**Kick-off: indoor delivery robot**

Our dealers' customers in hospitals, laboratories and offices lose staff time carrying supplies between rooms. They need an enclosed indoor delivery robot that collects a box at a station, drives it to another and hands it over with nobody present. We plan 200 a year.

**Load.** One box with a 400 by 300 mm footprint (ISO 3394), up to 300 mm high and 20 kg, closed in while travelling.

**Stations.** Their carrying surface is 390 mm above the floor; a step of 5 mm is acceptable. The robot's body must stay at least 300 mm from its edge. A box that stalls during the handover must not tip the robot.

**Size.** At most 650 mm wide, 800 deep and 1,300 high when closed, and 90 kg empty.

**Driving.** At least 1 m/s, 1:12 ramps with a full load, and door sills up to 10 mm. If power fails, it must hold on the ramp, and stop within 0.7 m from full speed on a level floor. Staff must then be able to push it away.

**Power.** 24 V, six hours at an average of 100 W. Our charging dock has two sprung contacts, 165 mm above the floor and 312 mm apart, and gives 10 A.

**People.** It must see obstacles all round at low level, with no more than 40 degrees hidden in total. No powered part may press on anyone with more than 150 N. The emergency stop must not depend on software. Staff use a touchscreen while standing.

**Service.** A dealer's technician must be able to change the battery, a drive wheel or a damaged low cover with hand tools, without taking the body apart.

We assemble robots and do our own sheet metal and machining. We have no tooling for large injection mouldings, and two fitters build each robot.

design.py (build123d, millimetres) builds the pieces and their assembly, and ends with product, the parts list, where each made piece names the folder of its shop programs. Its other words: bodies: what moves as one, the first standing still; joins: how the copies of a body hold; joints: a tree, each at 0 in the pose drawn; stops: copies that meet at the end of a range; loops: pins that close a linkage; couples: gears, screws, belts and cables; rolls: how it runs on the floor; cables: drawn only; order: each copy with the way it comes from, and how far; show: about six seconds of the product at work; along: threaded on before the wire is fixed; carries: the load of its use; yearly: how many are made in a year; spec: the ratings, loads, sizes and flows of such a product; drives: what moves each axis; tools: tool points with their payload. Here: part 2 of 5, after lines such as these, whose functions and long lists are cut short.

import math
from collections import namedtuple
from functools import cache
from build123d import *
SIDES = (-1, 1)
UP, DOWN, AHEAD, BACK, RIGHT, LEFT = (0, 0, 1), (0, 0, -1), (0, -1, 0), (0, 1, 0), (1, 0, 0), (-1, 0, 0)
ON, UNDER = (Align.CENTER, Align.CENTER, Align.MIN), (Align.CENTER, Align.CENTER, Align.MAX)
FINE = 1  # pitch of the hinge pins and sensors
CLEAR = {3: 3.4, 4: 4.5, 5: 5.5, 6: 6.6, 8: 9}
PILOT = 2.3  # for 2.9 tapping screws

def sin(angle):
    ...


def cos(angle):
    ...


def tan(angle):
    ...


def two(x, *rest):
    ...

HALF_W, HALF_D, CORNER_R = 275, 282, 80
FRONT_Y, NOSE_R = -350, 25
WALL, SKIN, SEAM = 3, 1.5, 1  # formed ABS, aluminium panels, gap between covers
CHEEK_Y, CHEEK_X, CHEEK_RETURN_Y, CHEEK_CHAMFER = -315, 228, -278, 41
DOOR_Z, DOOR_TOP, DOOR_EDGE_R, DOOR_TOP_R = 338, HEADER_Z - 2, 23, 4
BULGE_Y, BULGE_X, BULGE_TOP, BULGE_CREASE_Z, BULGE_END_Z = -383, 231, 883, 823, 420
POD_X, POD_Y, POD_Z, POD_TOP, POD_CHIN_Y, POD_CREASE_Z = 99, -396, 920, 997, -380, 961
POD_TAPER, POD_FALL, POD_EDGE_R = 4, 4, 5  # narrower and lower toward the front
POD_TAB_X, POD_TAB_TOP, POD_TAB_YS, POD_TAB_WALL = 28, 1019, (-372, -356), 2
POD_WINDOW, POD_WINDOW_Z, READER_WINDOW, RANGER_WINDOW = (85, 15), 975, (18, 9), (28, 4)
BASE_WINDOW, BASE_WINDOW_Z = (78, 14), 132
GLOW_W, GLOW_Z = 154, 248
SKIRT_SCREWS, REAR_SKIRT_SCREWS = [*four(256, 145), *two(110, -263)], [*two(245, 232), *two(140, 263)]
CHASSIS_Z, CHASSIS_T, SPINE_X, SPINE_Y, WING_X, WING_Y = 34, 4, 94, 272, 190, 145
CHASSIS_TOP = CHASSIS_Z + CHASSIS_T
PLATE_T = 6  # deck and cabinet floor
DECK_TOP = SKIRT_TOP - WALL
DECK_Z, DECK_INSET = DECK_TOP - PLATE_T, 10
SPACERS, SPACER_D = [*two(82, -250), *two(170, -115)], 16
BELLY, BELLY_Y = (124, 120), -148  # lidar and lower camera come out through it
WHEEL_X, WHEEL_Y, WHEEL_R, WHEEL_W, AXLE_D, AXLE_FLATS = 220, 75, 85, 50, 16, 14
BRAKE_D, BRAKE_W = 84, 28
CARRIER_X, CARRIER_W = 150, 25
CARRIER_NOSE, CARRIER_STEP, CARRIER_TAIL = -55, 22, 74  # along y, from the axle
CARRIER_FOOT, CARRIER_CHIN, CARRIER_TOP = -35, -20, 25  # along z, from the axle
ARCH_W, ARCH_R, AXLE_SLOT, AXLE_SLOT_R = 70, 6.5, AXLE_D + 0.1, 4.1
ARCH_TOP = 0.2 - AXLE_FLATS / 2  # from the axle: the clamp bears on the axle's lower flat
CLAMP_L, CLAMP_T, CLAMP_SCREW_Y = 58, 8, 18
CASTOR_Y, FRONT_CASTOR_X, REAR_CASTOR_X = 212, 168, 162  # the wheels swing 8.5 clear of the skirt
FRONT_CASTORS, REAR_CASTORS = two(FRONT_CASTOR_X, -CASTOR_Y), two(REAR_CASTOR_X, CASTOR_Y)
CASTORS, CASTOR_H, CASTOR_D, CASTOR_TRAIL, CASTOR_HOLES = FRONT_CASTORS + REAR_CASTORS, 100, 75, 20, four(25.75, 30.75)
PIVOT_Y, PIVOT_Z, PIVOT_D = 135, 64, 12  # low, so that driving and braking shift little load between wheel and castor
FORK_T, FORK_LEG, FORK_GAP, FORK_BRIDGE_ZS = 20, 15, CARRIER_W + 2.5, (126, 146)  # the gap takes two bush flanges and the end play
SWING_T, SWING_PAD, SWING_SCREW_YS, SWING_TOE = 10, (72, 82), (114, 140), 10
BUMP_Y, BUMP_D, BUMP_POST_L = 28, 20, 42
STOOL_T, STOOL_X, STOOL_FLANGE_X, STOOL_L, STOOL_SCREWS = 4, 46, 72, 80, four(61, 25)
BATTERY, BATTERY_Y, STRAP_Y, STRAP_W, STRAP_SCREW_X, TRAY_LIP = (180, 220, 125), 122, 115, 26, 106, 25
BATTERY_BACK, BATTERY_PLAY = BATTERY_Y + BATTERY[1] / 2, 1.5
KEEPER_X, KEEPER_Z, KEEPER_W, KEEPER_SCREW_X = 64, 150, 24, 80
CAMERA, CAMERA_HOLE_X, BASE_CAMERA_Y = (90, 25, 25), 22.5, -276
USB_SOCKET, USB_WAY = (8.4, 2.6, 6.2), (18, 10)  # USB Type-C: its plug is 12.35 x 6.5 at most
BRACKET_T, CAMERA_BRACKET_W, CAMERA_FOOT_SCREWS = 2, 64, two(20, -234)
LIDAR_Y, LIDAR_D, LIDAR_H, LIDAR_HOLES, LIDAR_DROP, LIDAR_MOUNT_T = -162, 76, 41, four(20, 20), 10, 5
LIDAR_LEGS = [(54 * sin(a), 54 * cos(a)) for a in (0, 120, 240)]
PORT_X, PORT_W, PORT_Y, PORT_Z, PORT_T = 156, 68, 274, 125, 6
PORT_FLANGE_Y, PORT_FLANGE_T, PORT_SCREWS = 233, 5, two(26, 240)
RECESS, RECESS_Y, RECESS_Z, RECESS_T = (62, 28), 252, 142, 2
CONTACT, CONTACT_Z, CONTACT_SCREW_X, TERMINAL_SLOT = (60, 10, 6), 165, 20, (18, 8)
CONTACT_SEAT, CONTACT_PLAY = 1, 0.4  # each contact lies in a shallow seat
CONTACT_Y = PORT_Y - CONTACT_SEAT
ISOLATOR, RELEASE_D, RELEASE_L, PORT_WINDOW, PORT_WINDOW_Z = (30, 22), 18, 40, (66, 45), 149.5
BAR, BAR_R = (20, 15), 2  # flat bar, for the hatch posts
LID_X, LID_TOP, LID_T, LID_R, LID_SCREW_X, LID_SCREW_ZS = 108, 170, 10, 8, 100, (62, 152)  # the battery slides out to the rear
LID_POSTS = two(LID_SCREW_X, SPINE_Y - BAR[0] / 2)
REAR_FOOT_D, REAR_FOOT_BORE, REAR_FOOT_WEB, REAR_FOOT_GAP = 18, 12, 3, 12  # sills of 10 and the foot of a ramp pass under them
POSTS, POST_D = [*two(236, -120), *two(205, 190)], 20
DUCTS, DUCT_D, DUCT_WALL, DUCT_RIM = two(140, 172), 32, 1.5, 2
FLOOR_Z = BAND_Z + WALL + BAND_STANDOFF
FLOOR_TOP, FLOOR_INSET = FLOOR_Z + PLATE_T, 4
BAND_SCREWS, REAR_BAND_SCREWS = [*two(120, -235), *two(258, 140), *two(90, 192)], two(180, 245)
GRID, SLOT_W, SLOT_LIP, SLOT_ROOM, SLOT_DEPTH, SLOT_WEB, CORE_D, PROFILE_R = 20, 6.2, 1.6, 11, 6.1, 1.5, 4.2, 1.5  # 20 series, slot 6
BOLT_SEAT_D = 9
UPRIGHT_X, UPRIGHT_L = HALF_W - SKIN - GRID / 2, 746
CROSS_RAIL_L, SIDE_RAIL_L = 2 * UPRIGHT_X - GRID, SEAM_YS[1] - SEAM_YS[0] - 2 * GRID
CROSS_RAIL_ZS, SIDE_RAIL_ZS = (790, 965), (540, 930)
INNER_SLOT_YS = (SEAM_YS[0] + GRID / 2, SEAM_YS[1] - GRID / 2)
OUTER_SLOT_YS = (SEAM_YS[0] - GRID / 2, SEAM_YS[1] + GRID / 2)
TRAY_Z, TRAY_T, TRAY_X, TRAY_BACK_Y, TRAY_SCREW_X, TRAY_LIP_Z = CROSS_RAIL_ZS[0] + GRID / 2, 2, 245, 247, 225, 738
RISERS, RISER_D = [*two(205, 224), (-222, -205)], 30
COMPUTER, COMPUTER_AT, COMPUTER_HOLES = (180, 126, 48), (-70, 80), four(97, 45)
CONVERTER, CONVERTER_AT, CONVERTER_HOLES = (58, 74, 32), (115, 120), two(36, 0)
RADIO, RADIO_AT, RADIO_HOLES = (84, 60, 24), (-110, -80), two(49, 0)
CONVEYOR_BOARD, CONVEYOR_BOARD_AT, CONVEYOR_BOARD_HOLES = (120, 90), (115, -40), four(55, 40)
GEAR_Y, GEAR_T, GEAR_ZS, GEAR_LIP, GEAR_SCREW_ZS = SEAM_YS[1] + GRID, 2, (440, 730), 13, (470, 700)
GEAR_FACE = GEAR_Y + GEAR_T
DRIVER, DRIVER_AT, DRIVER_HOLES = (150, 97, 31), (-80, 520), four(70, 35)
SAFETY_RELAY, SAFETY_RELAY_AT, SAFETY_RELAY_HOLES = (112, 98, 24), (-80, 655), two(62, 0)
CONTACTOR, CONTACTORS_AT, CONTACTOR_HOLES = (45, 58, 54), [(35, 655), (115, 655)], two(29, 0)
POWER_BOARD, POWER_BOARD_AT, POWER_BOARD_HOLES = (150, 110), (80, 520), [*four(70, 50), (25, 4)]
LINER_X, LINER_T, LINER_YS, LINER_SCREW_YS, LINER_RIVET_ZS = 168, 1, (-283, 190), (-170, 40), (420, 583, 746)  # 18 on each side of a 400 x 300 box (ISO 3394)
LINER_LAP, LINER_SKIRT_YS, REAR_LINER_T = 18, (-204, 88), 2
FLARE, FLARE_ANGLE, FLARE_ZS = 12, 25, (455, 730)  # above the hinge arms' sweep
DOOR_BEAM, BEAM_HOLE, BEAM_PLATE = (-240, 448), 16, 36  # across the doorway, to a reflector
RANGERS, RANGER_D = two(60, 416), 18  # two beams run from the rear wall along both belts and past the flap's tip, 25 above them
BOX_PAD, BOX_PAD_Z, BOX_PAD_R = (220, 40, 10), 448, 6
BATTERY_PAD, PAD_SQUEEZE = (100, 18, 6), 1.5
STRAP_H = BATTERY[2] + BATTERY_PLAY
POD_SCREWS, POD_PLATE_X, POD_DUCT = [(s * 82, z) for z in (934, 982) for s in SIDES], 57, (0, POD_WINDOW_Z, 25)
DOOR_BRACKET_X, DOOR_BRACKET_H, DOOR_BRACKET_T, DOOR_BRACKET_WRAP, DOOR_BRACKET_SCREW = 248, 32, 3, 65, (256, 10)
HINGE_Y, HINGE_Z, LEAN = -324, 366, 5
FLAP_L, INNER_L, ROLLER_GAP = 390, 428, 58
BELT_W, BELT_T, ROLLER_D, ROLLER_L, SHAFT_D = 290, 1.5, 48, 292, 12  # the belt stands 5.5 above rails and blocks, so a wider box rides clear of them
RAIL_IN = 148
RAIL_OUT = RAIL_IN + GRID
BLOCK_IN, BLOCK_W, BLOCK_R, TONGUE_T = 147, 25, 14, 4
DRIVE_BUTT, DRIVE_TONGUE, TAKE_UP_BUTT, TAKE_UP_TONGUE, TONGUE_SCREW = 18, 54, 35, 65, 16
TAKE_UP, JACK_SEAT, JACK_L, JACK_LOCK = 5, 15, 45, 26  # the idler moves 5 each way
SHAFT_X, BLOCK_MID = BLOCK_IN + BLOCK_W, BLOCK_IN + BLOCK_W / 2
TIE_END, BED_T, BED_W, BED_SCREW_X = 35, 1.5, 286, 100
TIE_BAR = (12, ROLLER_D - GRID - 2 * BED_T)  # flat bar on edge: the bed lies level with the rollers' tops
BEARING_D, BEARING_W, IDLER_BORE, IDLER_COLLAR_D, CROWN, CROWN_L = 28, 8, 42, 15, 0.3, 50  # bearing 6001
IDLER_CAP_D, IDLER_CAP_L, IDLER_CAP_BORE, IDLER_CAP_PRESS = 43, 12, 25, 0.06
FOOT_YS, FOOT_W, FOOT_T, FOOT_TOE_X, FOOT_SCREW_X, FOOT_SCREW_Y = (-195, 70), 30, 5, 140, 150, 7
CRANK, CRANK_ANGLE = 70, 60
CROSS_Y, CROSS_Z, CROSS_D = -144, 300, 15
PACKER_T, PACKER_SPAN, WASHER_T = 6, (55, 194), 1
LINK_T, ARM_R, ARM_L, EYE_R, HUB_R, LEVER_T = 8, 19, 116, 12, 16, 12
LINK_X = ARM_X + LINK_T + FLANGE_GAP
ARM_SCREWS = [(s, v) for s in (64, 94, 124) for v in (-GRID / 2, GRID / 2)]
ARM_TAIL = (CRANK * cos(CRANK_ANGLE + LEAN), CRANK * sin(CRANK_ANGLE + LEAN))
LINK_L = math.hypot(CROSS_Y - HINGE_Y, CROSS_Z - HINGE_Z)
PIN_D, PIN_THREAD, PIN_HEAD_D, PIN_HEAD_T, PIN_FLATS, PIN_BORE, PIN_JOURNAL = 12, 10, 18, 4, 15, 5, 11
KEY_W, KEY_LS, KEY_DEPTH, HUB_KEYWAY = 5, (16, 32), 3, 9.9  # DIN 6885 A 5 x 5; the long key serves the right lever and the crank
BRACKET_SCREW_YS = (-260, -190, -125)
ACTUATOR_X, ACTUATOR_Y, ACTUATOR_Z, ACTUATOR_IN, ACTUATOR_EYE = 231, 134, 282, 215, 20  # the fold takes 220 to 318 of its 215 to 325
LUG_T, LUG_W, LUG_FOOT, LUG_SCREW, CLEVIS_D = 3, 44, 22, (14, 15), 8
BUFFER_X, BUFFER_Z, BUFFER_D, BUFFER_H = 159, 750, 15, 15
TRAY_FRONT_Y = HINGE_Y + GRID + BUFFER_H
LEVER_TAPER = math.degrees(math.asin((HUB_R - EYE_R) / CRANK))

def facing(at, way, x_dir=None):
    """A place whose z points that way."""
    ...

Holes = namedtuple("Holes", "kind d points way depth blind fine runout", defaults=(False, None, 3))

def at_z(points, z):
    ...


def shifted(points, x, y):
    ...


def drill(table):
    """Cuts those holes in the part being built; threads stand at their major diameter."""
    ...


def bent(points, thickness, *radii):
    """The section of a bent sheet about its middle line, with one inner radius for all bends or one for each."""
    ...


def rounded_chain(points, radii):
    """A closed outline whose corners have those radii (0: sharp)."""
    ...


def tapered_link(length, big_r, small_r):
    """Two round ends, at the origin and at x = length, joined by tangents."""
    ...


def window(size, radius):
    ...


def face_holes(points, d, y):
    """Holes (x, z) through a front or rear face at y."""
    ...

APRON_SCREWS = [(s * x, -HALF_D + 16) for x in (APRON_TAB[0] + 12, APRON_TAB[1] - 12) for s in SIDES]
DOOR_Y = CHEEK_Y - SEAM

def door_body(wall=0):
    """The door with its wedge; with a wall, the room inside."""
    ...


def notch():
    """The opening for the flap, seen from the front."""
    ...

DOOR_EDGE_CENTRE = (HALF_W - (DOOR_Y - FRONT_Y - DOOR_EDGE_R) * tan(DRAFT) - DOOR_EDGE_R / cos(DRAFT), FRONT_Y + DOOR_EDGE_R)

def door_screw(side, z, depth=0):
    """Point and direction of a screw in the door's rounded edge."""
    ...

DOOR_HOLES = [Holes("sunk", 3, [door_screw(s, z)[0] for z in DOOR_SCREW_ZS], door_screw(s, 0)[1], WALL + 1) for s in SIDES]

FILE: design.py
def make_door():
    with BuildPart() as door:
        add(door_body())
        add(door_body(WALL), mode=Mode.SUBTRACT)
        extrude(Plane.XZ.offset(-DOOR_Y - 1) * notch(), amount=DOOR_Y - BULGE_Y + 2, dir=AHEAD, mode=Mode.SUBTRACT)
        drill(DOOR_HOLES)
    return door.part


DOOR_BRACKET_HOLES = [
    Holes("tap", 3, [(DOOR_BRACKET_SCREW[0], CHEEK_Y, s * DOOR_BRACKET_SCREW[1]) for s in SIDES], BACK, DOOR_BRACKET_T),
    Holes("tap", 3, [door_screw(1, 0, WALL)[0]], door_screw(1, 0)[1], DOOR_BRACKET_T + 0.5)]


def make_door_bracket():
    """Stands on the right cheek's flange, in the robot's x and y, and is curved to the door's edge; turned over, it serves on the left."""
    (x, y), r, foot = DOOR_EDGE_CENTRE, DOOR_EDGE_R - WALL - DOOR_BRACKET_T / 2, CHEEK_Y - DOOR_BRACKET_T / 2
    leg = r * tan(DOOR_BRACKET_WRAP / 2)
    end = (x + r - (leg + 0.5) * sin(DOOR_BRACKET_WRAP), y - leg - (leg + 0.5) * cos(DOOR_BRACKET_WRAP))
    with BuildPart() as bracket:
        with BuildSketch():
            add(bent([(DOOR_BRACKET_X, foot), (x + r, foot), (x + r, y - leg), end], DOOR_BRACKET_T, DOOR_BRACKET_T, r - DOOR_BRACKET_T / 2))
        extrude(amount=DOOR_BRACKET_H / 2, both=True)
        drill(DOOR_BRACKET_HOLES)
    return bracket.part


def slope_plane(low, high):
    """The plane of a front face of the pod between two points (y, z), at its middle."""
    return Plane(origin=(0, (low[0] + high[0]) / 2, (low[1] + high[1]) / 2), x_dir=RIGHT, z_dir=(0, low[1] - high[1], high[0] - low[0]))


POD_FACE = Plane(origin=(0, POD_Y, POD_WINDOW_Z), x_dir=RIGHT, z_dir=AHEAD)
POD_CHIN = slope_plane((POD_CHIN_Y, POD_Z), (POD_Y, POD_CREASE_Z))
POD_BROW = slope_plane((POD_TAB_YS[0], POD_TOP - POD_FALL), (POD_TAB_YS[1], POD_TAB_TOP))
POD_PLATE_Y = POD_Y + WALL + CAMERA[2]


@cache
def pod_body(wall=0):
    back = FRONT_Y + 10
    with BuildPart() as body:
        with BuildSketch(Plane.YZ):
            Polygon((back, POD_Z), (back, POD_TOP), (POD_Y, POD_TOP - POD_FALL), (POD_Y, POD_CREASE_Z), (POD_CHIN_Y, POD_Z), align=None)
            if wall:
                offset(amount=-wall, kind=Kind.INTERSECTION)
        extrude(amount=POD_X + 5, both=True)
        with BuildSketch():
            Polygon(*two(POD_X - POD_TAPER - wall, POD_Y - 1), *two(POD_X + 1 - wall, back + 1)[::-1], align=None)
        extrude(amount=POD_TAB_TOP, mode=Mode.INTERSECT)
        if not wall:
            fillet(body.edges().filter_by(lambda e: e.center().Y < back - 1), POD_EDGE_R)
    with BuildPart() as tab:
        low = POD_TOP - POD_FALL - 8
        foot = POD_TAB_YS[0] - 8 * (POD_TAB_YS[1] - POD_TAB_YS[0]) / (POD_TAB_TOP - POD_TOP + POD_FALL)
        with BuildSketch(Plane.YZ):
            Polygon((back, low), (back, POD_TAB_TOP), (POD_TAB_YS[1], POD_TAB_TOP), (foot, low), align=None)
            if wall:
                offset(amount=-POD_TAB_WALL, kind=Kind.INTERSECTION)
        extrude(amount=POD_TAB_X - wall, both=True)
        if not wall:
            fillet(tab.edges().filter_by(lambda e: e.center().Y < back - 1 and e.center().Z > low + 1), 3)
    return body.part + tab.part


def make_pod():
    with BuildPart() as pod:
        add(pod_body())
        add(pod_body(WALL), mode=Mode.SUBTRACT)
        for points, back in ((POD_SCREWS, FRONT_Y), (two(POD_PLATE_X, POD_WINDOW_Z), POD_PLATE_Y)):  # screw bosses
            with Locations(*[facing((x, back, z), BACK) for x, z in points]):
                Cylinder(4, back - POD_Y - 1, align=UNDER)
                Cylinder(PILOT / 2, 10, align=UNDER, mode=Mode.SUBTRACT)
        add(pod_body(), mode=Mode.INTERSECT)
        split(bisect_by=Plane.XZ.offset(-FRONT_Y), keep=Keep.TOP)
        for plane, size, radius in ((POD_FACE, POD_WINDOW, POD_WINDOW[1] / 2), (POD_CHIN, READER_WINDOW, 1), (POD_BROW, RANGER_WINDOW, RANGER_WINDOW[1] / 2)):
            extrude(plane.offset(1) * window(size, radius), amount=-WALL - 1.5, mode=Mode.SUBTRACT)
    return pod.part



FORK_W, FORK_SCREW_X = FORK_GAP + 2 * FORK_LEG, (FORK_GAP + FORK_LEG) / 2
STRAP_SCREWS, PIVOTS, BUMP_POSTS = two(STRAP_SCREW_X, STRAP_Y), two(CARRIER_X, PIVOT_Y), two(CARRIER_X, BUMP_Y)
PILLARS, STANDOFF_HOLE = SPACERS + [p for at in PIVOTS for p in shifted(two(FORK_SCREW_X, 0), *at)] + LID_POSTS, 4.2
CHASSIS_HOLES = [Holes("tap", 4, at_z(CAMERA_FOOT_SCREWS + STRAP_SCREWS, CHASSIS_T), UP, CHASSIS_T), Holes("tap", 6, at_z(BUMP_POSTS, CHASSIS_T), UP, CHASSIS_T)]


def make_chassis_plate():
    """A cross: the wheels run beside its wings, the castors swing in its corners."""
    quarter = [(WING_X, WING_Y), (SPINE_X, WING_Y), (SPINE_X, SPINE_Y)]
    half = quarter + [(-x, y) for x, y in quarter[::-1]]
    with BuildPart() as plate:
        with BuildSketch():
            add(rounded_chain(half + [(-x, -y) for x, y in half], [8] * 12))
            with Locations((0, SPINE_Y)):  # ears for the hatch posts
                RectangleRounded(2 * LID_X + 4, BAR[0] + 4, 5, align=(Align.CENTER, Align.MAX))
            with Locations(*PILLARS):
                Circle(CLEAR[6] / 2, mode=Mode.SUBTRACT)
            with Locations(*two(WING_X, WHEEL_Y)):  # each wheel drops out here with its clamp and brake
                RectangleRounded(2 * (WING_X - CARRIER_X + CARRIER_W), ARCH_W, 8, mode=Mode.SUBTRACT)
                RectangleRounded(2 * (WING_X - CARRIER_X) - CARRIER_W - 2, BRAKE_D + 10, 4, mode=Mode.SUBTRACT)
            with Locations((0, BELLY_Y)):
                RectangleRounded(*BELLY, 15, mode=Mode.SUBTRACT)
        extrude(amount=CHASSIS_T)
        drill(CHASSIS_HOLES)
    return plate.part


def pillar(d, length, thread, depth):
    """A round bar on z = 0, tapped at both ends."""
    with BuildPart() as bar:
        Cylinder(d / 2, length, align=ON)
        chamfer(bar.edges().filter_by(GeomType.CIRCLE), 0.5)
        drill([Holes("tap", thread, [(0, 0, 0)], DOWN, depth, True), Holes("tap", thread, [(0, 0, length)], UP, depth, True)])
    return bar.part


SPACER_L, POST_L, M6_DEPTH, M6_SHORT, M8_DEPTH = DECK_Z - CHASSIS_TOP, FLOOR_Z - DECK_TOP, 16, 14, 17


def make_spacer():
    return pillar(SPACER_D, SPACER_L, 6, M6_DEPTH)


def make_slit_post():
    return pillar(POST_D, POST_L, 8, M8_DEPTH)


LID_POST_HOLES = [
    Holes("tap", 6, [(0, 0, 0)], DOWN, M6_SHORT, True), Holes("tap", 6, [(0, 0, SPACER_L)], UP, M6_DEPTH, True),
    Holes("tap", 4, [(BAR[0] / 2, 0, z - CHASSIS_TOP) for z in LID_SCREW_ZS], RIGHT, 9, True)]


def make_hatch_post():
    """A spacer beside the battery's way out; +x faces the hatch."""
    with BuildPart() as post:
        with BuildSketch():
            RectangleRounded(*BAR, BAR_R)
        extrude(amount=SPACER_L)
        drill(LID_POST_HOLES)
    return post.part


def make_rear_foot():
    """Under each hatch post, just off the floor: it catches the robot when someone pushes it over backward. z points down from the chassis plate; the post's screw sits inside."""
    height = CHASSIS_Z - REAR_FOOT_GAP
    with BuildPart() as foot:
        Cylinder(REAR_FOOT_D / 2, height, align=ON)
        chamfer(foot.edges().sort_by(Axis.Z)[-1], 1)
        Cylinder(CLEAR[6] / 2, height, align=ON, mode=Mode.SUBTRACT)
        with Locations((0, 0, REAR_FOOT_WEB)):
            Cylinder(REAR_FOOT_BORE / 2, height, align=ON, mode=Mode.SUBTRACT)
    return foot.part


DUCT_Z, DUCT_L = DECK_Z - DUCT_RIM, FLOOR_TOP - DECK_Z + 2 * DUCT_RIM


def make_cable_duct():
    """Takes the harness across the slit and keeps it off the plates' cut edges."""
    return sleeve(DUCT_D, DUCT_D - 2 * DUCT_WALL, DUCT_L)


def make_bump_post():
    return pillar(BUMP_D, BUMP_POST_L, 6, M6_DEPTH)


def sleeve(outer, inner, length, z=0):
    with BuildPart() as ring:
        with BuildSketch(Plane.XY.offset(z)):
            Circle(outer / 2)
            Circle(inner / 2, mode=Mode.SUBTRACT)
        extrude(amount=length)
    return ring.part


CLAMP_SCREWS, CLAMP_THREAD = [(0, s * CLAMP_SCREW_Y) for s in SIDES], 19
CARRIER_SEAT, CARRIER_PIVOT = CASTOR_H - WHEEL_R, (PIVOT_Y - WHEEL_Y, PIVOT_Z - WHEEL_R)
CARRIER_HOLES = [
    Holes("tap", 8, two(CLAMP_SCREW_Y, ARCH_TOP, CARRIER_W / 2), AHEAD, CLAMP_THREAD, True),
    Holes("tap", 8, [(y - WHEEL_Y, CARRIER_SEAT, CARRIER_W / 2) for y in SWING_SCREW_YS], BACK, M8_DEPTH, True),
    Holes("ream", PIVOT_D, [(*CARRIER_PIVOT, CARRIER_W)], UP, CARRIER_W),
    Holes("tap", 5, [(CARRIER_PIVOT[0], CARRIER_FOOT, CARRIER_W / 2)], AHEAD, CARRIER_PIVOT[1] - CARRIER_FOOT - 4)]


def carrier_outline(slot=True):
    half = [(AXLE_SLOT / 2, AXLE_FLATS / 2, AXLE_SLOT_R), (AXLE_SLOT / 2, ARCH_TOP, 1)] * slot + [(ARCH_W / 2, ARCH_TOP, ARCH_R)]
    tail = [(ARCH_W / 2, CARRIER_FOOT, 4), (CARRIER_TAIL, CARRIER_FOOT, 8), (CARRIER_TAIL, CARRIER_SEAT, 1), (CARRIER_STEP, CARRIER_SEAT, ARCH_R), (CARRIER_STEP, CARRIER_TOP, 1)]
    nose = [(CARRIER_NOSE, CARRIER_TOP, 1), (CARRIER_NOSE, CARRIER_CHIN, 1), (-ARCH_W / 2, CARRIER_CHIN, 1)]
    corners = half + tail + nose + [(-x, y, r) for x, y, r in half[::-1]]
    return rounded_chain([c[:2] for c in corners], [c[2] for c in corners])


def make_wheel_carrier():
    """The rocker's body: the axle is clamped in from below, the castor arm is bolted on its tail, and its nose swings between two buffers. Flat, in the robot's y and z from the axle."""
    with BuildPart() as carrier:
        extrude(carrier_outline(), amount=CARRIER_W, dir=UP)
        drill(CARRIER_HOLES)
    return carrier.part


PIVOT_BUSH_D = 14
PIVOT_BLOCK_HOLES = [
    Holes("tap", 6, two(FORK_SCREW_X, CHASSIS_TOP, FORK_T / 2), AHEAD, M6_SHORT, True, runout=1),  # bottom-tapped: they end short of the bush seats
    Holes("tap", 6, two(FORK_SCREW_X, DECK_Z, FORK_T / 2), BACK, M6_DEPTH, True),
    Holes("ream", PIVOT_BUSH_D, [(FORK_W / 2, PIVOT_Z, FORK_T / 2)], RIGHT, FORK_W)]


def fork_outline():
    half = [(FORK_GAP / 2, FORK_BRIDGE_ZS[0], ARCH_R), (FORK_GAP / 2, CHASSIS_TOP, 1), (FORK_W / 2, CHASSIS_TOP, 1), (FORK_W / 2, DECK_Z, 1), (FORK_GAP / 2, DECK_Z, 1), (FORK_GAP / 2, FORK_BRIDGE_ZS[1], ARCH_R)]
    corners = half + [(-x, z, r) for x, z, r in half[::-1]]
    return rounded_chain([c[:2] for c in corners], [c[2] for c in corners])


def make_pivot_block():
    """An H between chassis plate and deck, which straddles the rocker. Flat: y is the height above the floor."""
    with BuildPart() as block:
        extrude(fork_outline(), amount=FORK_T, dir=UP)
        drill(PIVOT_BLOCK_HOLES)
    return block.part


SWING_X, SWING_SCREWS = REAR_CASTOR_X - CARRIER_X, [(0, y) for y in SWING_SCREW_YS]
SWING_HOLES = [Holes("tap", 6, at_z(shifted(CASTOR_HOLES, SWING_X, CASTOR_Y), SWING_T), UP, SWING_T), Holes("plain", CLEAR[8], at_z(SWING_SCREWS, SWING_T), UP, SWING_T)]


def make_castor_arm():
    """The rocker's rear half, in the robot's y and from the carrier's middle; turned over, it serves on the left."""
    toe, (wide, long) = SWING_SCREW_YS[0] - SWING_TOE, (size / 2 for size in SWING_PAD)
    right, left = ([(s * CARRIER_W / 2, toe), (s * CARRIER_W / 2, PIVOT_Y + FORK_T), (SWING_X + s * wide, CASTOR_Y - long), (SWING_X + s * wide, CASTOR_Y + long)] for s in SIDES[::-1])
    with BuildPart() as arm:
        extrude(rounded_chain(right + left[::-1], [5, 10, 8, 8, 8, 8, 10, 5]), amount=SWING_T, dir=UP)
        drill(SWING_HOLES)
    return arm.part


def make_axle_clamp():
    with BuildPart() as clamp:
        with BuildSketch():
            RectangleRounded(CARRIER_W, CLAMP_L, 4)
            with Locations(*CLAMP_SCREWS):
                Circle(CLEAR[8] / 2, mode=Mode.SUBTRACT)
        extrude(amount=CLAMP_T)
    return clamp.part


STOOL_H = DECK_Z - CASTOR_H
STOOL_HOLES = [Holes("plain", CLEAR[6], at_z(STOOL_SCREWS, STOOL_H), UP, STOOL_T)]


def make_castor_stool():
    x, top = STOOL_X, STOOL_H - STOOL_T / 2
    with BuildPart() as stool:
        with BuildSketch(Plane.XZ):
            add(bent([(-STOOL_FLANGE_X, top), (-x, top), (-x, STOOL_T / 2), (x, STOOL_T / 2), (x, top), (STOOL_FLANGE_X, top)], STOOL_T, STOOL_T))
        extrude(amount=STOOL_L / 2, both=True)
        with Locations(*CASTOR_HOLES):
            Cylinder(CLEAR[6] / 2, 2 * STOOL_T, mode=Mode.SUBTRACT)
        drill(STOOL_HOLES)
    return stool.part


DECK_STOOL_SCREWS = [p for c in FRONT_CASTORS for p in shifted(STOOL_SCREWS, *c)]
DECK_PORT_SCREWS = [p for x, in two(PORT_X) for p in shifted(PORT_SCREWS, x, 0)]
DECK_HOLES = [
    Holes("sunk", 6, at_z(PILLARS + BUMP_POSTS + DECK_STOOL_SCREWS, PLATE_T), UP, PLATE_T),
    Holes("tap", 4, at_z(SKIRT_SCREWS + REAR_SKIRT_SCREWS + DECK_PORT_SCREWS + shifted(LIDAR_LEGS, 0, LIDAR_Y), PLATE_T), UP, PLATE_T)]


def make_deck():
    with BuildPart() as deck:
        with BuildSketch():
            RectangleRounded(2 * (HALF_W - DECK_INSET), 2 * (HALF_D - DECK_INSET), CORNER_R - DECK_INSET)
            with Locations(*POSTS):
                Circle(CLEAR[8] / 2, mode=Mode.SUBTRACT)
            with Locations(*DUCTS):
                Circle(DUCT_D / 2 + 0.2, mode=Mode.SUBTRACT)
            with Locations((0, LIDAR_Y)):
                Circle(LIDAR_D / 2 + 3, mode=Mode.SUBTRACT)
            with Locations((0, 55)):
                RectangleRounded(210, 230, 25, mode=Mode.SUBTRACT)
        extrude(amount=PLATE_T)
        drill(DECK_HOLES)
    return deck.part


def make_lidar_mount():
    with BuildPart() as mount:
        with BuildSketch():
            Circle(LIDAR_D / 2)
            for x, y in LIDAR_LEGS:
                SlotCenterPoint((x * 0.7, y * 0.7), (x, y), 18)
            with Locations(*LIDAR_LEGS):
                Circle(5 / 2, mode=Mode.SUBTRACT)
            with Locations((0, 0)):
                Circle(8, mode=Mode.SUBTRACT)
        extrude(amount=LIDAR_MOUNT_T)
        drill(LIDAR_MOUNT_HOLES)
    return mount.part


LIDAR_MOUNT_HOLES = [Holes("plain", CLEAR[3], at_z(LIDAR_HOLES, LIDAR_MOUNT_T), UP, LIDAR_MOUNT_T)]


def make_battery_tray():
    """The battery slides in on it, up to its lip."""
    y = BATTERY[1] / 2 + SKIN / 2
    with BuildPart() as tray:
        with BuildSketch(Plane.YZ):
            add(bent([(-y, TRAY_LIP), (-y, SKIN / 2), (BATTERY[1] / 2 - 1, SKIN / 2)], SKIN, SKIN))
        extrude(amount=BATTERY[0] / 2, both=True)
        with BuildSketch():
            with Locations((0, STRAP_Y - BATTERY_Y)):
                RectangleRounded(2 * STRAP_SCREW_X + 20, STRAP_W, 3)
            with Locations(*shifted(STRAP_SCREWS, 0, -BATTERY_Y)):
                Circle(CLEAR[4] / 2, mode=Mode.SUBTRACT)
        extrude(amount=SKIN)
    return tray.part


def make_battery_strap():
    """A hoop that guides the battery and keeps it down, with play."""
    x, top, toe = BATTERY[0] / 2 + BATTERY_PLAY + SKIN / 2, STRAP_H + SKIN / 2, STRAP_SCREW_X + 10
    with BuildPart() as strap:
        with BuildSketch(Plane.XZ):
            add(bent([(-toe, SKIN / 2), (-x, SKIN / 2), (-x, top), (x, top), (x, SKIN / 2), (toe, SKIN / 2)], SKIN, SKIN))
        extrude(amount=STRAP_W / 2, both=True)
        with Locations(*two(STRAP_SCREW_X, 0)):
            Cylinder(CLEAR[4] / 2, 4 * SKIN, mode=Mode.SUBTRACT)
    return strap.part


KEEPER_H = SPINE_Y - BATTERY_BACK - BATTERY_PAD[2] + PAD_SQUEEZE


def make_battery_keeper():
    """Screwed inside the hatch, which lies under z = 0: with the hatch off, the battery is free."""
    top, toe = KEEPER_H - SKIN / 2, KEEPER_SCREW_X + 8
    with BuildPart() as keeper:
        with BuildSketch(Plane.XZ):
            add(bent([(-toe, SKIN / 2), (-KEEPER_X, SKIN / 2), (-KEEPER_X, top), (KEEPER_X, top), (KEEPER_X, SKIN / 2), (toe, SKIN / 2)], SKIN, SKIN))
        extrude(amount=KEEPER_W / 2, both=True)
        with Locations(*two(KEEPER_SCREW_X, 0)):
            Cylinder(CLEAR[4] / 2, 4 * SKIN, mode=Mode.SUBTRACT)
    return keeper.part


def make_battery_pad():
    """Stuck on the keeper, which squeezes it onto the battery."""
    with BuildPart() as pad:
        with BuildSketch():
            RectangleRounded(*BATTERY_PAD[:2], BOX_PAD_R)
        extrude(amount=BATTERY_PAD[2])
    return pad.part


CAMERA_BACK_Y = BASE_CAMERA_Y + CAMERA[2]


def make_camera_bracket():
    """The origin lies on the chassis plate, under the camera's back."""
    height = BASE_WINDOW_Z - CHASSIS_TOP
    with BuildPart() as bracket:
        with BuildSketch(Plane.YZ):
            add(bent([(BRACKET_T / 2, height + 10), (BRACKET_T / 2, BRACKET_T / 2), (28, BRACKET_T / 2)], BRACKET_T, BRACKET_T))
        extrude(amount=CAMERA_BRACKET_W / 2, both=True)
        face_holes(two(CAMERA_HOLE_X, height), CLEAR[3], BRACKET_T / 2)
        extrude(Plane.XZ * Pos(0, height) * window(USB_WAY, 2), amount=2 * BRACKET_T, both=True, mode=Mode.SUBTRACT)
        with Locations(*shifted(CAMERA_FOOT_SCREWS, 0, -CAMERA_BACK_Y)):
            Cylinder(CLEAR[4] / 2, 2 * BRACKET_T, mode=Mode.SUBTRACT)
    return bracket.part


PORT_FACE, RECESS_FLOOR = (Plane(origin=(0, y, z), x_dir=LEFT, z_dir=BACK) for y, z in ((CONTACT_Y, CONTACT_Z), (RECESS_Y, RECESS_Z)))


def port_block(opening):
    """Hangs from the deck behind a window of the rear skirt: it insulates a charging contact, and shelters a control in its recess."""
    back, roof, flange = RECESS_Y - RECESS_T, 2 * RECESS_Z - PORT_Z, DECK_Z - PORT_FLANGE_T
    with BuildPart() as block:
        with BuildSketch(Plane.YZ):
            Polygon((back, PORT_Z), (PORT_Y, PORT_Z), (PORT_Y, DECK_Z), (PORT_FLANGE_Y, DECK_Z), (PORT_FLANGE_Y, flange), (back, flange), align=None)
        extrude(amount=PORT_W / 2, both=True)
        with Locations((0, back, roof)):  # room for the contact's screws and lead
            Box(RECESS[0], CONTACT_Y - PORT_T - back, flange - roof, align=(Align.CENTER, Align.MIN, Align.MIN), mode=Mode.SUBTRACT)
        with BuildSketch(PORT_FACE):  # the cable lug lies on the contact itself
            SlotOverall(*TERMINAL_SLOT)
            with Locations(*two(CONTACT_SCREW_X, 0)):
                Circle(CLEAR[3] / 2)
        extrude(amount=-PORT_T, mode=Mode.SUBTRACT)
        with BuildSketch(PORT_FACE):
            Rectangle(*[size + 2 * CONTACT_PLAY for size in CONTACT[:2]])
        extrude(amount=CONTACT_SEAT, mode=Mode.SUBTRACT)
        extrude(RECESS_FLOOR * window(RECESS, 3), amount=PORT_Y - RECESS_Y, mode=Mode.SUBTRACT)
        extrude(RECESS_FLOOR * opening, amount=-RECESS_T, mode=Mode.SUBTRACT)
        drill([Holes("plain", CLEAR[4], at_z(PORT_SCREWS, DECK_Z), UP, PORT_FLANGE_T)])
    return block.part


def make_charging_block():
    return port_block(window((ISOLATOR[0] + 0.4, ISOLATOR[1] + 0.4), 0.5))


def make_release_block():
    return port_block(Circle(RELEASE_D / 2 + 0.2))


CONTACT_HOLES = [Holes("tap", 3, at_z([(0, 0), *two(CONTACT_SCREW_X, 0)], CONTACT[2]), UP, CONTACT[2])]


def make_charging_contact():
    with BuildPart() as contact:
        Box(*CONTACT, align=ON)
        drill(CONTACT_HOLES)
    return contact.part


# ======== Cabinet frame and liner

FOOT_SCREWS = [(s * FOOT_SCREW_X, y + k * FOOT_SCREW_Y) for y in FOOT_YS for k in SIDES for s in SIDES]
LUG_IN = ACTUATOR_EYE / 2 + 0.5
LUG_SCREWS = [(ACTUATOR_X + s * (LUG_IN + LUG_SCREW[0]), ACTUATOR_Y + k * LUG_SCREW[1]) for s in SIDES for k in SIDES]
UPRIGHT_SCREWS = [(s * UPRIGHT_X, y) for y in INNER_SLOT_YS + OUTER_SLOT_YS for s in SIDES]
BRACKET_SCREWS = [(s * (LINK_X + LINK_T / 2), y) for y in BRACKET_SCREW_YS for s in SIDES]
FLOOR_HOLES = [
    Holes("tap", 5, at_z(FOOT_SCREWS + LUG_SCREWS, PLATE_T), UP, PLATE_T),
    Holes("tap", 4, at_z(BAND_SCREWS + REAR_BAND_SCREWS + APRON_SCREWS, PLATE_T), UP, PLATE_T),
    Holes("plain", CLEAR[5], at_z(UPRIGHT_SCREWS + BRACKET_SCREWS, PLATE_T), UP, PLATE_T)]


def make_cabinet_floor():
    with BuildPart() as floor:
        with BuildSketch():
            RectangleRounded(2 * (HALF_W - FLOOR_INSET), 2 * (HALF_D - FLOOR_INSET), CORNER_R - FLOOR_INSET)
            with Locations((0, -HALF_D)):  # room for the light bar
                RectangleRounded(GLOW_W + 16, 2 * 16, 5, mode=Mode.SUBTRACT)
            with Locations(*POSTS):
                Circle(CLEAR[8] / 2, mode=Mode.SUBTRACT)
            with Locations(*DUCTS):
                Circle(DUCT_D / 2 + 1, mode=Mode.SUBTRACT)
            with Locations((0, -110), (0, 90)):
                RectangleRounded(220, 180, 25, mode=Mode.SUBTRACT)
        extrude(amount=PLATE_T)
        drill(FLOOR_HOLES)
    return floor.part


def profile_outline(cells):
    """Corners (x, y, radius) of a slotted profile, 20 wide and that many cells long, and those of its hollow."""
    half, web = GRID / 2, SLOT_WEB / math.sqrt(2)
    slot = [(SLOT_W / 2, 0), (SLOT_W / 2, SLOT_LIP), (SLOT_ROOM / 2, SLOT_LIP), (SLOT_ROOM / 2, half - web - SLOT_ROOM / 2), (half - web - SLOT_DEPTH, SLOT_DEPTH)]
    slot = [(-u, deep) for u, deep in slot] + slot[::-1]
    centres = [GRID * (k - (cells - 1) / 2) for k in range(cells)]
    half_turn = [(half - deep, c + u, 0) for c in centres for u, deep in slot] + [(half, cells * half, PROFILE_R)]
    half_turn += [(-u, cells * half - deep, 0) for u, deep in slot] + [(-half, cells * half, PROFILE_R)]
    core, waist = half - SLOT_DEPTH - web, half - SLOT_ROOM / 2 - web
    quarter = [(half - 2, waist), (half - waist - 2 * web, waist), (core, SLOT_DEPTH)]
    hollow = quarter + [(-x, y) for x, y in quarter[::-1]]
    return half_turn + [(-x, -y, r) for x, y, r in half_turn], centres, (hollow + [(-x, -y) for x, y in hollow]) * (cells - 1)


def profile(cells):
    outline, centres, hollow = profile_outline(cells)
    with BuildSketch() as section:
        add(rounded_chain([p[:2] for p in outline], [p[2] for p in outline]))
        with Locations(*[(0, c) for c in centres]):
            Circle(CORE_D / 2, mode=Mode.SUBTRACT)
        if hollow:
            Polygon(*hollow, align=None, mode=Mode.SUBTRACT)
    return section.sketch


M5_DEPTH, UPRIGHT_THREAD = 14, 16


def bolt_seat(at, way, through):
    """A cap screw's head sinks to the floor of the slot."""
    with Locations(facing(at, way)):
        Cylinder(BOLT_SEAT_D / 2, SLOT_DEPTH, align=UNDER, mode=Mode.SUBTRACT)
        Cylinder(CLEAR[5] / 2, through, align=UNDER, mode=Mode.SUBTRACT)


UPRIGHT_HOLES = [Holes("tap", 5, [(0, s * GRID / 2, 0) for s in SIDES], DOWN, UPRIGHT_THREAD)]


def make_upright():
    """+x faces the panels; drilled both ways, so that one piece serves at all four corners."""
    with BuildPart() as upright:
        extrude(profile(2), amount=UPRIGHT_L)
        for s in SIDES:
            for z in CROSS_RAIL_ZS:
                bolt_seat((GRID / 2, s * GRID / 2, z - FLOOR_TOP), RIGHT, GRID)
            for z in SIDE_RAIL_ZS:
                bolt_seat((0, s * GRID, z - FLOOR_TOP), (0, s, 0), GRID)
        drill(UPRIGHT_HOLES)
    return upright.part


def end_taps(length):
    return [Holes("tap", 5, [(0, 0, s * length / 2)], (0, 0, s), M5_DEPTH) for s in SIDES]


def frame_rail(length):
    with BuildPart() as rail:
        extrude(profile(1), amount=length / 2, both=True)
        drill(end_taps(length))
    return rail.part


def make_cross_rail():
    return frame_rail(CROSS_RAIL_L)


def make_side_rail():
    return frame_rail(SIDE_RAIL_L)


TRAY_SCREWS = [(s * TRAY_SCREW_X, y) for y in INNER_SLOT_YS for s in SIDES]
UNIT_SCREWS = shifted(COMPUTER_HOLES, *COMPUTER_AT) + shifted(CONVERTER_HOLES, *CONVERTER_AT) + shifted(RADIO_HOLES, *RADIO_AT)
CONVEYOR_BOARD_SCREWS = shifted(CONVEYOR_BOARD_HOLES, *CONVEYOR_BOARD_AT)
TRAY_HOLES = [Holes("plain", STANDOFF_HOLE, at_z(UNIT_SCREWS + CONVEYOR_BOARD_SCREWS, TRAY_T), UP, TRAY_T)]  # for clinch nuts and standoffs

def make_electronics_tray():
    """Also the roof of the load bay; its front lip carries the flap's buffers."""
    y, lip_x = TRAY_FRONT_Y + TRAY_T / 2, BUFFER_X + 16
    with BuildPart() as tray:
        with BuildSketch():
            with Locations((0, TRAY_FRONT_Y + 3 * TRAY_T + 40)):
                RectangleRounded(2 * TRAY_X, TRAY_BACK_Y - TRAY_FRONT_Y - 3 * TRAY_T - 40, 20, align=(Align.CENTER, Align.MIN))
        extrude(amount=TRAY_T)
        with BuildSketch(Plane.YZ):
            add(bent([(y, TRAY_LIP_Z - TRAY_Z), (y, TRAY_T / 2), (y + 60, TRAY_T / 2)], TRAY_T, TRAY_T))
        extrude(amount=lip_x, both=True)
        face_holes(two(BUFFER_X, BUFFER_Z - TRAY_Z), CLEAR[4], y)
        for points, d in ((TRAY_SCREWS, CLEAR[4]), (RISERS, RISER_D)):
            with Locations(*points):
                Cylinder(d / 2, 2 * TRAY_T, mode=Mode.SUBTRACT)
        drill(TRAY_HOLES)
    return tray.part


GEAR_SCREWS = [p for z in GEAR_SCREW_ZS for p in two(UPRIGHT_X, z)]
GEAR_UNIT_SCREWS = shifted(DRIVER_HOLES, *DRIVER_AT) + shifted(SAFETY_RELAY_HOLES, *SAFETY_RELAY_AT) + [p for at in CONTACTORS_AT for p in shifted(CONTACTOR_HOLES, *at)]
POWER_BOARD_SCREWS = shifted([(-x, z) for x, z in POWER_BOARD_HOLES], *POWER_BOARD_AT)  # the board faces the rear
GEAR_HOLES = [Holes("plain", STANDOFF_HOLE, [(x, GEAR_FACE, z) for x, z in GEAR_UNIT_SCREWS + POWER_BOARD_SCREWS], BACK, GEAR_T)]  # for clinch nuts and standoffs


def make_mounting_plate():
    """A shallow channel across the rear uprights."""
    y, low, high = GEAR_Y + GEAR_T / 2, GEAR_ZS[0] + GEAR_T / 2, GEAR_ZS[1] - GEAR_T / 2
    with BuildPart() as plate:
        with BuildSketch(Plane.YZ):
            add(bent([(GEAR_Y + GEAR_LIP, low), (y, low), (y, high), (GEAR_Y + GEAR_LIP, high)], GEAR_T, GEAR_T))
        extrude(amount=UPRIGHT_X + 8, both=True)
        face_holes(GEAR_SCREWS, CLEAR[5], y)
        drill(GEAR_HOLES)
    return plate.part


LINER_Z, LINER_TOP, LINER_SCREW_X, LINER_SCREW_Z = HINGE_Z + GRID + 1, CROSS_RAIL_ZS[0] - GRID / 2, LINER_X + 10, HINGE_Z + GRID / 2
LINER_RIVETS, RIVET_HOLE = [p for z in LINER_RIVET_ZS for p in two(LINER_SCREW_X, z)], 3.3
REAR_LINER_ZS = (LINER_Z + 5, LINER_TOP - 6)


def liner_wall(side):
    """Screwed to the outside of the conveyor's rail and to the cross rails above. Its flanges turn outward, so nothing stands into the bay; its flared front edge leads the box in."""
    x, toe = side * (LINER_X + LINER_T / 2), side * (LINER_X + LINER_LAP)
    high, end = LINER_TOP - LINER_T / 2, LINER_YS[1] - 4 * LINER_T
    with BuildPart() as wall:
        with BuildSketch(Plane.XZ.offset(-LINER_YS[0])):
            add(bent([(x, LINER_Z), (x, high), (toe, high)], LINER_T, LINER_T))
        extrude(amount=end - LINER_YS[0], dir=BACK)
        with Locations((x, sum(LINER_SKIRT_YS) / 2, LINER_Z)):
            Box(LINER_T, LINER_SKIRT_YS[1] - LINER_SKIRT_YS[0], LINER_Z - HINGE_Z - 2, align=UNDER)
        with BuildSketch(Plane.XY.offset(FLARE_ZS[0])):
            knee = LINER_YS[0] - 3 * LINER_T
            add(bent([(x, LINER_YS[0]), (x, knee), (x + side * FLARE * sin(FLARE_ANGLE), knee - FLARE * cos(FLARE_ANGLE))], LINER_T, LINER_T))
        extrude(amount=FLARE_ZS[1] - FLARE_ZS[0], dir=UP)
        with BuildSketch(Plane.XY.offset(REAR_LINER_ZS[0])):
            add(bent([(x, end), (x, LINER_YS[1] - LINER_T / 2), (toe, LINER_YS[1] - LINER_T / 2)], LINER_T, LINER_T))
        extrude(amount=REAR_LINER_ZS[1] - REAR_LINER_ZS[0], dir=UP)
        with Locations(*[(side * LINER_SCREW_X, y, high) for y in INNER_SLOT_YS]):
            Cylinder(CLEAR[4] / 2, 2 * LINER_T, mode=Mode.SUBTRACT)
        face_holes(LINER_RIVETS, RIVET_HOLE, LINER_YS[1])
        with BuildSketch(Plane.YZ.offset(x)):
            with Locations(*[(y, LINER_SCREW_Z) for y in LINER_SCREW_YS]):
                SlotOverall(CLEAR[4] + 2, CLEAR[4], rotation=90)
            with Locations(DOOR_BEAM):
                Circle(BEAM_HOLE / 2)
        extrude(amount=LINER_T, both=True, mode=Mode.SUBTRACT)
    return wall.part


def make_left_liner():
    return liner_wall(-1)


def make_right_liner():
    return liner_wall(1)


def make_rear_liner():
    """Flat: x as on the robot, y its height."""
    with BuildPart() as wall:
        with BuildSketch():
            with Locations((0, sum(REAR_LINER_ZS) / 2)):
                RectangleRounded(2 * (LINER_X + LINER_LAP), REAR_LINER_ZS[1] - REAR_LINER_ZS[0], 3)
            for points, d in ((LINER_RIVETS, RIVET_HOLE), (RANGERS, RANGER_D + 0.3)):
                with Locations(*points):
                    Circle(d / 2, mode=Mode.SUBTRACT)
        extrude(amount=REAR_LINER_T)
    return wall.part


def make_sensor_plate():
    """Bonded outside the left liner: the door sensor's collar lies on it, flush with the bay's wall."""
    with BuildPart() as plate:
        with BuildSketch():
            RectangleRounded(BEAM_PLATE, BEAM_PLATE, 4)
            Circle(12.3 / 2, mode=Mode.SUBTRACT)
        extrude(amount=BRACKET_T)
    return plate.part


def make_box_pad():
    with BuildPart() as pad:
        with BuildSketch():
            RectangleRounded(*BOX_PAD[:2], BOX_PAD_R)
        extrude(amount=BOX_PAD[2])
    return pad.part


def make_pod_plate():
    with BuildPart() as plate:
        with BuildSketch():
            RectangleRounded(2 * POD_PLATE_X + 14, 22, 4)
            with Locations(*two(POD_PLATE_X, 0), *two(CAMERA_HOLE_X, 0)):
                Circle(CLEAR[3] / 2, mode=Mode.SUBTRACT)
            RectangleRounded(*USB_WAY, 2, mode=Mode.SUBTRACT)
        extrude(amount=BRACKET_T)
    return plate.part


# ======== Conveyors


def rail_length(span):
    return span - DRIVE_BUTT - TAKE_UP_BUTT


def tie_places(span):
    """Along the rail, from its middle."""
    return [k * (rail_length(span) / 2 - TIE_END) for k in (-1, 0, 1)]


def rail_middle(span):
    return DRIVE_BUTT + rail_length(span) / 2


def conveyor_rail(span):
    """Along z; +x faces outward, +y to the carrying side."""
    with BuildPart() as rail:
        extrude(profile(2), amount=rail_length(span) / 2, both=True)
        for z in tie_places(span):
            bolt_seat((GRID / 2, GRID / 2, z), RIGHT, GRID)
    return rail.part


def make_flap_rail():
    return conveyor_rail(FLAP_L)


def make_inner_rail():
    return conveyor_rail(INNER_L)


def tongue_screws(butt):
    return [(butt + TONGUE_SCREW, s * GRID / 2) for s in SIDES]


def block_outline(tongue):
    return rounded_chain([(-GRID, -GRID), (tongue, -GRID), (tongue, GRID), (-GRID, GRID)], [BLOCK_R, 2, 2, BLOCK_R])


def end_block(butt, tongue):
    """x runs from the roller's axis toward the rail, z from the belt's edge outward; the tongue laps over the rail."""
    with BuildPart() as block:
        extrude(block_outline(tongue), amount=BLOCK_W)
        with Locations((butt, 0, 0)):
            Box(tongue, 2 * GRID, BLOCK_W - TONGUE_T, align=(Align.MIN, Align.CENTER, Align.MIN), mode=Mode.SUBTRACT)
        drill([Holes("sunk", 4, at_z(tongue_screws(butt), BLOCK_W), UP, TONGUE_T)])
    return block.part


DRIVE_BLOCK_HOLES = [Holes("tap", 5, [(0, s * GRID, BLOCK_W / 2)], (0, s, 0), GRID - 3) for s in SIDES]


def make_drive_block():
    with BuildPart() as block:
        add(end_block(DRIVE_BUTT, DRIVE_TONGUE))
        Cylinder(SHAFT_D / 2, BLOCK_W, align=ON, mode=Mode.SUBTRACT)  # H7
        chamfer(block.edges().filter_by(GeomType.CIRCLE).filter_by(lambda e: abs(e.radius - SHAFT_D / 2) < 0.01), 0.5)
        drill(DRIVE_BLOCK_HOLES)
    return block.part


TAKE_UP_SLOT = (SHAFT_D + 0.1 + 2 * TAKE_UP, SHAFT_D + 0.1)
TAKE_UP_HOLES = [
    Holes("plain", CLEAR[5], [(TAKE_UP_BUTT, 0, BLOCK_W / 2)], RIGHT, TAKE_UP_BUTT + GRID + 1),
    *[Holes("tap", 5, [(JACK_LOCK, s * GRID, BLOCK_W / 2)], (0, s, 0), GRID - 1) for s in SIDES]]


def make_take_up_block():
    """The idler's shaft slides in the slot."""
    with BuildPart() as block:
        add(end_block(TAKE_UP_BUTT, TAKE_UP_TONGUE))
        with BuildSketch():
            SlotOverall(*TAKE_UP_SLOT)
        extrude(amount=BLOCK_W, mode=Mode.SUBTRACT)
        with Locations(facing((-GRID, 0, BLOCK_W / 2), LEFT)):
            Cylinder(BOLT_SEAT_D / 2, GRID - JACK_SEAT, align=UNDER, mode=Mode.SUBTRACT)
        drill(TAKE_UP_HOLES)
    return block.part


TIE_HOLES = [*[h._replace(blind=True) for h in end_taps(2 * RAIL_IN)], Holes("tap", 4, [(TIE_BAR[0] / 2, 0, s * BED_SCREW_X) for s in SIDES], RIGHT, TIE_BAR[0])]


def make_tie_bar():
    with BuildPart() as tie:
        with BuildSketch():
            RectangleRounded(*TIE_BAR, BAR_R)
        extrude(amount=RAIL_IN, both=True)
        drill(TIE_HOLES)
    return tie.part


def slider_bed(span):
    """Lies on the three tie bars and is screwed to the outer two; the origin is on the middle one's axis."""
    y, top = tie_places(span)[2] + TIE_BAR[0] / 2 + BED_T / 2, TIE_BAR[1] / 2 + BED_T / 2
    with BuildPart() as bed:
        with BuildSketch(Plane.YZ):
            add(bent([(-y, -8), (-y, top), (y, top), (y, -8)], BED_T, BED_T))
        extrude(amount=BED_W / 2, both=True)
        for s in SIDES:
            face_holes(two(BED_SCREW_X, 0), CLEAR[4], s * y)
    return bed.part


def make_flap_bed():
    return slider_bed(FLAP_L)


def make_inner_bed():
    return slider_bed(INNER_L)


SEAT_D = BEARING_D - 0.02  # N7: the outer rings turn with the tube


def mouth(bore, seat, end, depth):
    """The section of a seat in a tube's end, with its shoulder and lead-in."""
    return [(bore / 2, end - depth), (seat / 2, end - depth), (seat / 2, end - 0.5), (seat / 2 + 0.5, end)]


def make_idler():
    """A crowned tube about z, with a seat for a cap in each end."""
    half, r = ROLLER_L / 2, ROLLER_D / 2
    side = [*mouth(IDLER_BORE, IDLER_CAP_D, half, IDLER_CAP_L), (r - CROWN - 0.5, half), (r - CROWN, half - 0.5), (r, half - CROWN_L)]
    with BuildPart() as idler:
        with BuildSketch(Plane.XZ):
            Polygon(*side[::-1], *[(u, -z) for u, z in side], align=None)
        revolve(axis=Axis.Z)
    return idler.part


def make_idler_cap():
    """Pressed into the idler; a 6001 bearing stands on z = 0 in its seat."""
    r, back = (IDLER_CAP_D + IDLER_CAP_PRESS) / 2, BEARING_W - IDLER_CAP_L
    with BuildPart() as cap:
        with BuildSketch(Plane.XZ):
            Polygon((IDLER_CAP_BORE / 2, back), (r - 0.3, back), (r, back + 1), (r, BEARING_W), *mouth(IDLER_CAP_BORE, SEAT_D, BEARING_W, BEARING_W)[::-1], align=None)
        revolve(axis=Axis.Z)
    return cap.part


IDLER_SHOULDER = ROLLER_L / 2 - BEARING_W
IDLER_COLLAR_L = 2 * IDLER_SHOULDER - 0.3  # end play between the bearings
IDLER_SHAFT_HOLES = [Holes("tap", 5, [(SHAFT_D / 2, 0, s * BLOCK_MID) for s in SIDES], RIGHT, SHAFT_D)]


def make_idler_shaft():
    with BuildPart() as shaft:
        Cylinder(SHAFT_D / 2, 2 * SHAFT_X - 2)  # h6: the inner rings stand still
        chamfer(shaft.edges().filter_by(GeomType.CIRCLE), 0.5)
        Cylinder(IDLER_COLLAR_D / 2, IDLER_COLLAR_L)
        drill(IDLER_SHAFT_HOLES)
    return shaft.part


FOOT_H = HINGE_Z - FLOOR_TOP


def make_conveyor_foot():
    """The origin lies on the cabinet floor under the rail's outer face; +x is outward."""
    with BuildPart() as foot:
        with BuildSketch(Plane.XZ):
            add(bent([(FOOT_TOE_X - RAIL_OUT, FOOT_T / 2), (FOOT_T / 2, FOOT_T / 2), (FOOT_T / 2, FOOT_H)], FOOT_T, FOOT_T))
        extrude(amount=FOOT_W / 2, both=True)
        for s in SIDES:
            with Locations((FOOT_SCREW_X - RAIL_OUT, s * FOOT_SCREW_Y, 0)):
                Cylinder(CLEAR[5] / 2, 2 * FOOT_T, mode=Mode.SUBTRACT)
            with Locations(facing((0, s * FOOT_SCREW_Y, FOOT_H - GRID / 2), RIGHT)):
                Cylinder(CLEAR[4] / 2, 2 * FOOT_T, mode=Mode.SUBTRACT)
    return foot.part


# ======== Folding drive


def make_arm_packer():
    """Between the flap's rail and its hinge arm; x runs along the rail from the hinge."""
    with BuildPart() as packer:
        with BuildSketch():
            with Locations((sum(PACKER_SPAN) / 2, 0)):
                RectangleRounded(PACKER_SPAN[1] - PACKER_SPAN[0], 2 * GRID, 2)
            with Locations(*ARM_SCREWS):
                Circle(CLEAR[5] / 2, mode=Mode.SUBTRACT)
        extrude(amount=PACKER_T)
    return packer.part


ARM_HOLES = [
    Holes("tap", PIN_THREAD, [(0, 0, LINK_T)], UP, LINK_T, fine=FINE),
    Holes("tap", 6, [(*ARM_TAIL, LINK_T)], UP, LINK_T),
    Holes("plain", CLEAR[5], at_z(ARM_SCREWS, LINK_T), UP, LINK_T)]


def make_hinge_arm():
    """The long leg is bolted to the rail, the tail is pinned to the link."""
    with BuildPart() as arm:
        with BuildSketch():
            SlotCenterPoint((ARM_L / 2, 0), (0, 0), 2 * ARM_R)
            add(tapered_link(CRANK, ARM_R, EYE_R), rotation=CRANK_ANGLE + LEAN)
            fillet(vertices().filter_by(lambda v: 10 < v.X < ARM_L / 2 and abs(v.Y - ARM_R) < 0.01), 12)
        extrude(amount=LINK_T)
        drill(ARM_HOLES)
    return arm.part


LINK_BUSH_D = 10
LINK_HOLES = [Holes("ream", LINK_BUSH_D, [(0, 0, LINK_T), (LINK_L, 0, LINK_T)], UP, LINK_T)]


def make_link():
    with BuildPart() as link:
        with BuildSketch():
            SlotCenterPoint((LINK_L / 2, 0), (0, 0), 2 * EYE_R)
        extrude(amount=LINK_T)
        drill(LINK_HOLES)
    return link.part


LEVER_HOLES = [
    Holes("ream", CROSS_D, [(0, 0, LEVER_T)], UP, LEVER_T),
    Holes("ream", CLEVIS_D, [(CRANK, 0, LEVER_T)], UP, LEVER_T),
    Holes("tap", 5, [(0, HUB_R / cos(LEVER_TAPER), LEVER_T / 2)], (0, 1, 0), HUB_R - 4)]


def make_lever():
    """Keyed to the cross shaft: two lift the flap, a third is the actuator's crank."""
    with BuildPart() as lever:
        extrude(tapered_link(CRANK, HUB_R, EYE_R), amount=LEVER_T)
        drill(LEVER_HOLES)
        Box(HUB_KEYWAY, KEY_W, LEVER_T, align=(Align.MIN, Align.CENTER, Align.MIN), mode=Mode.SUBTRACT)
    return lever.part
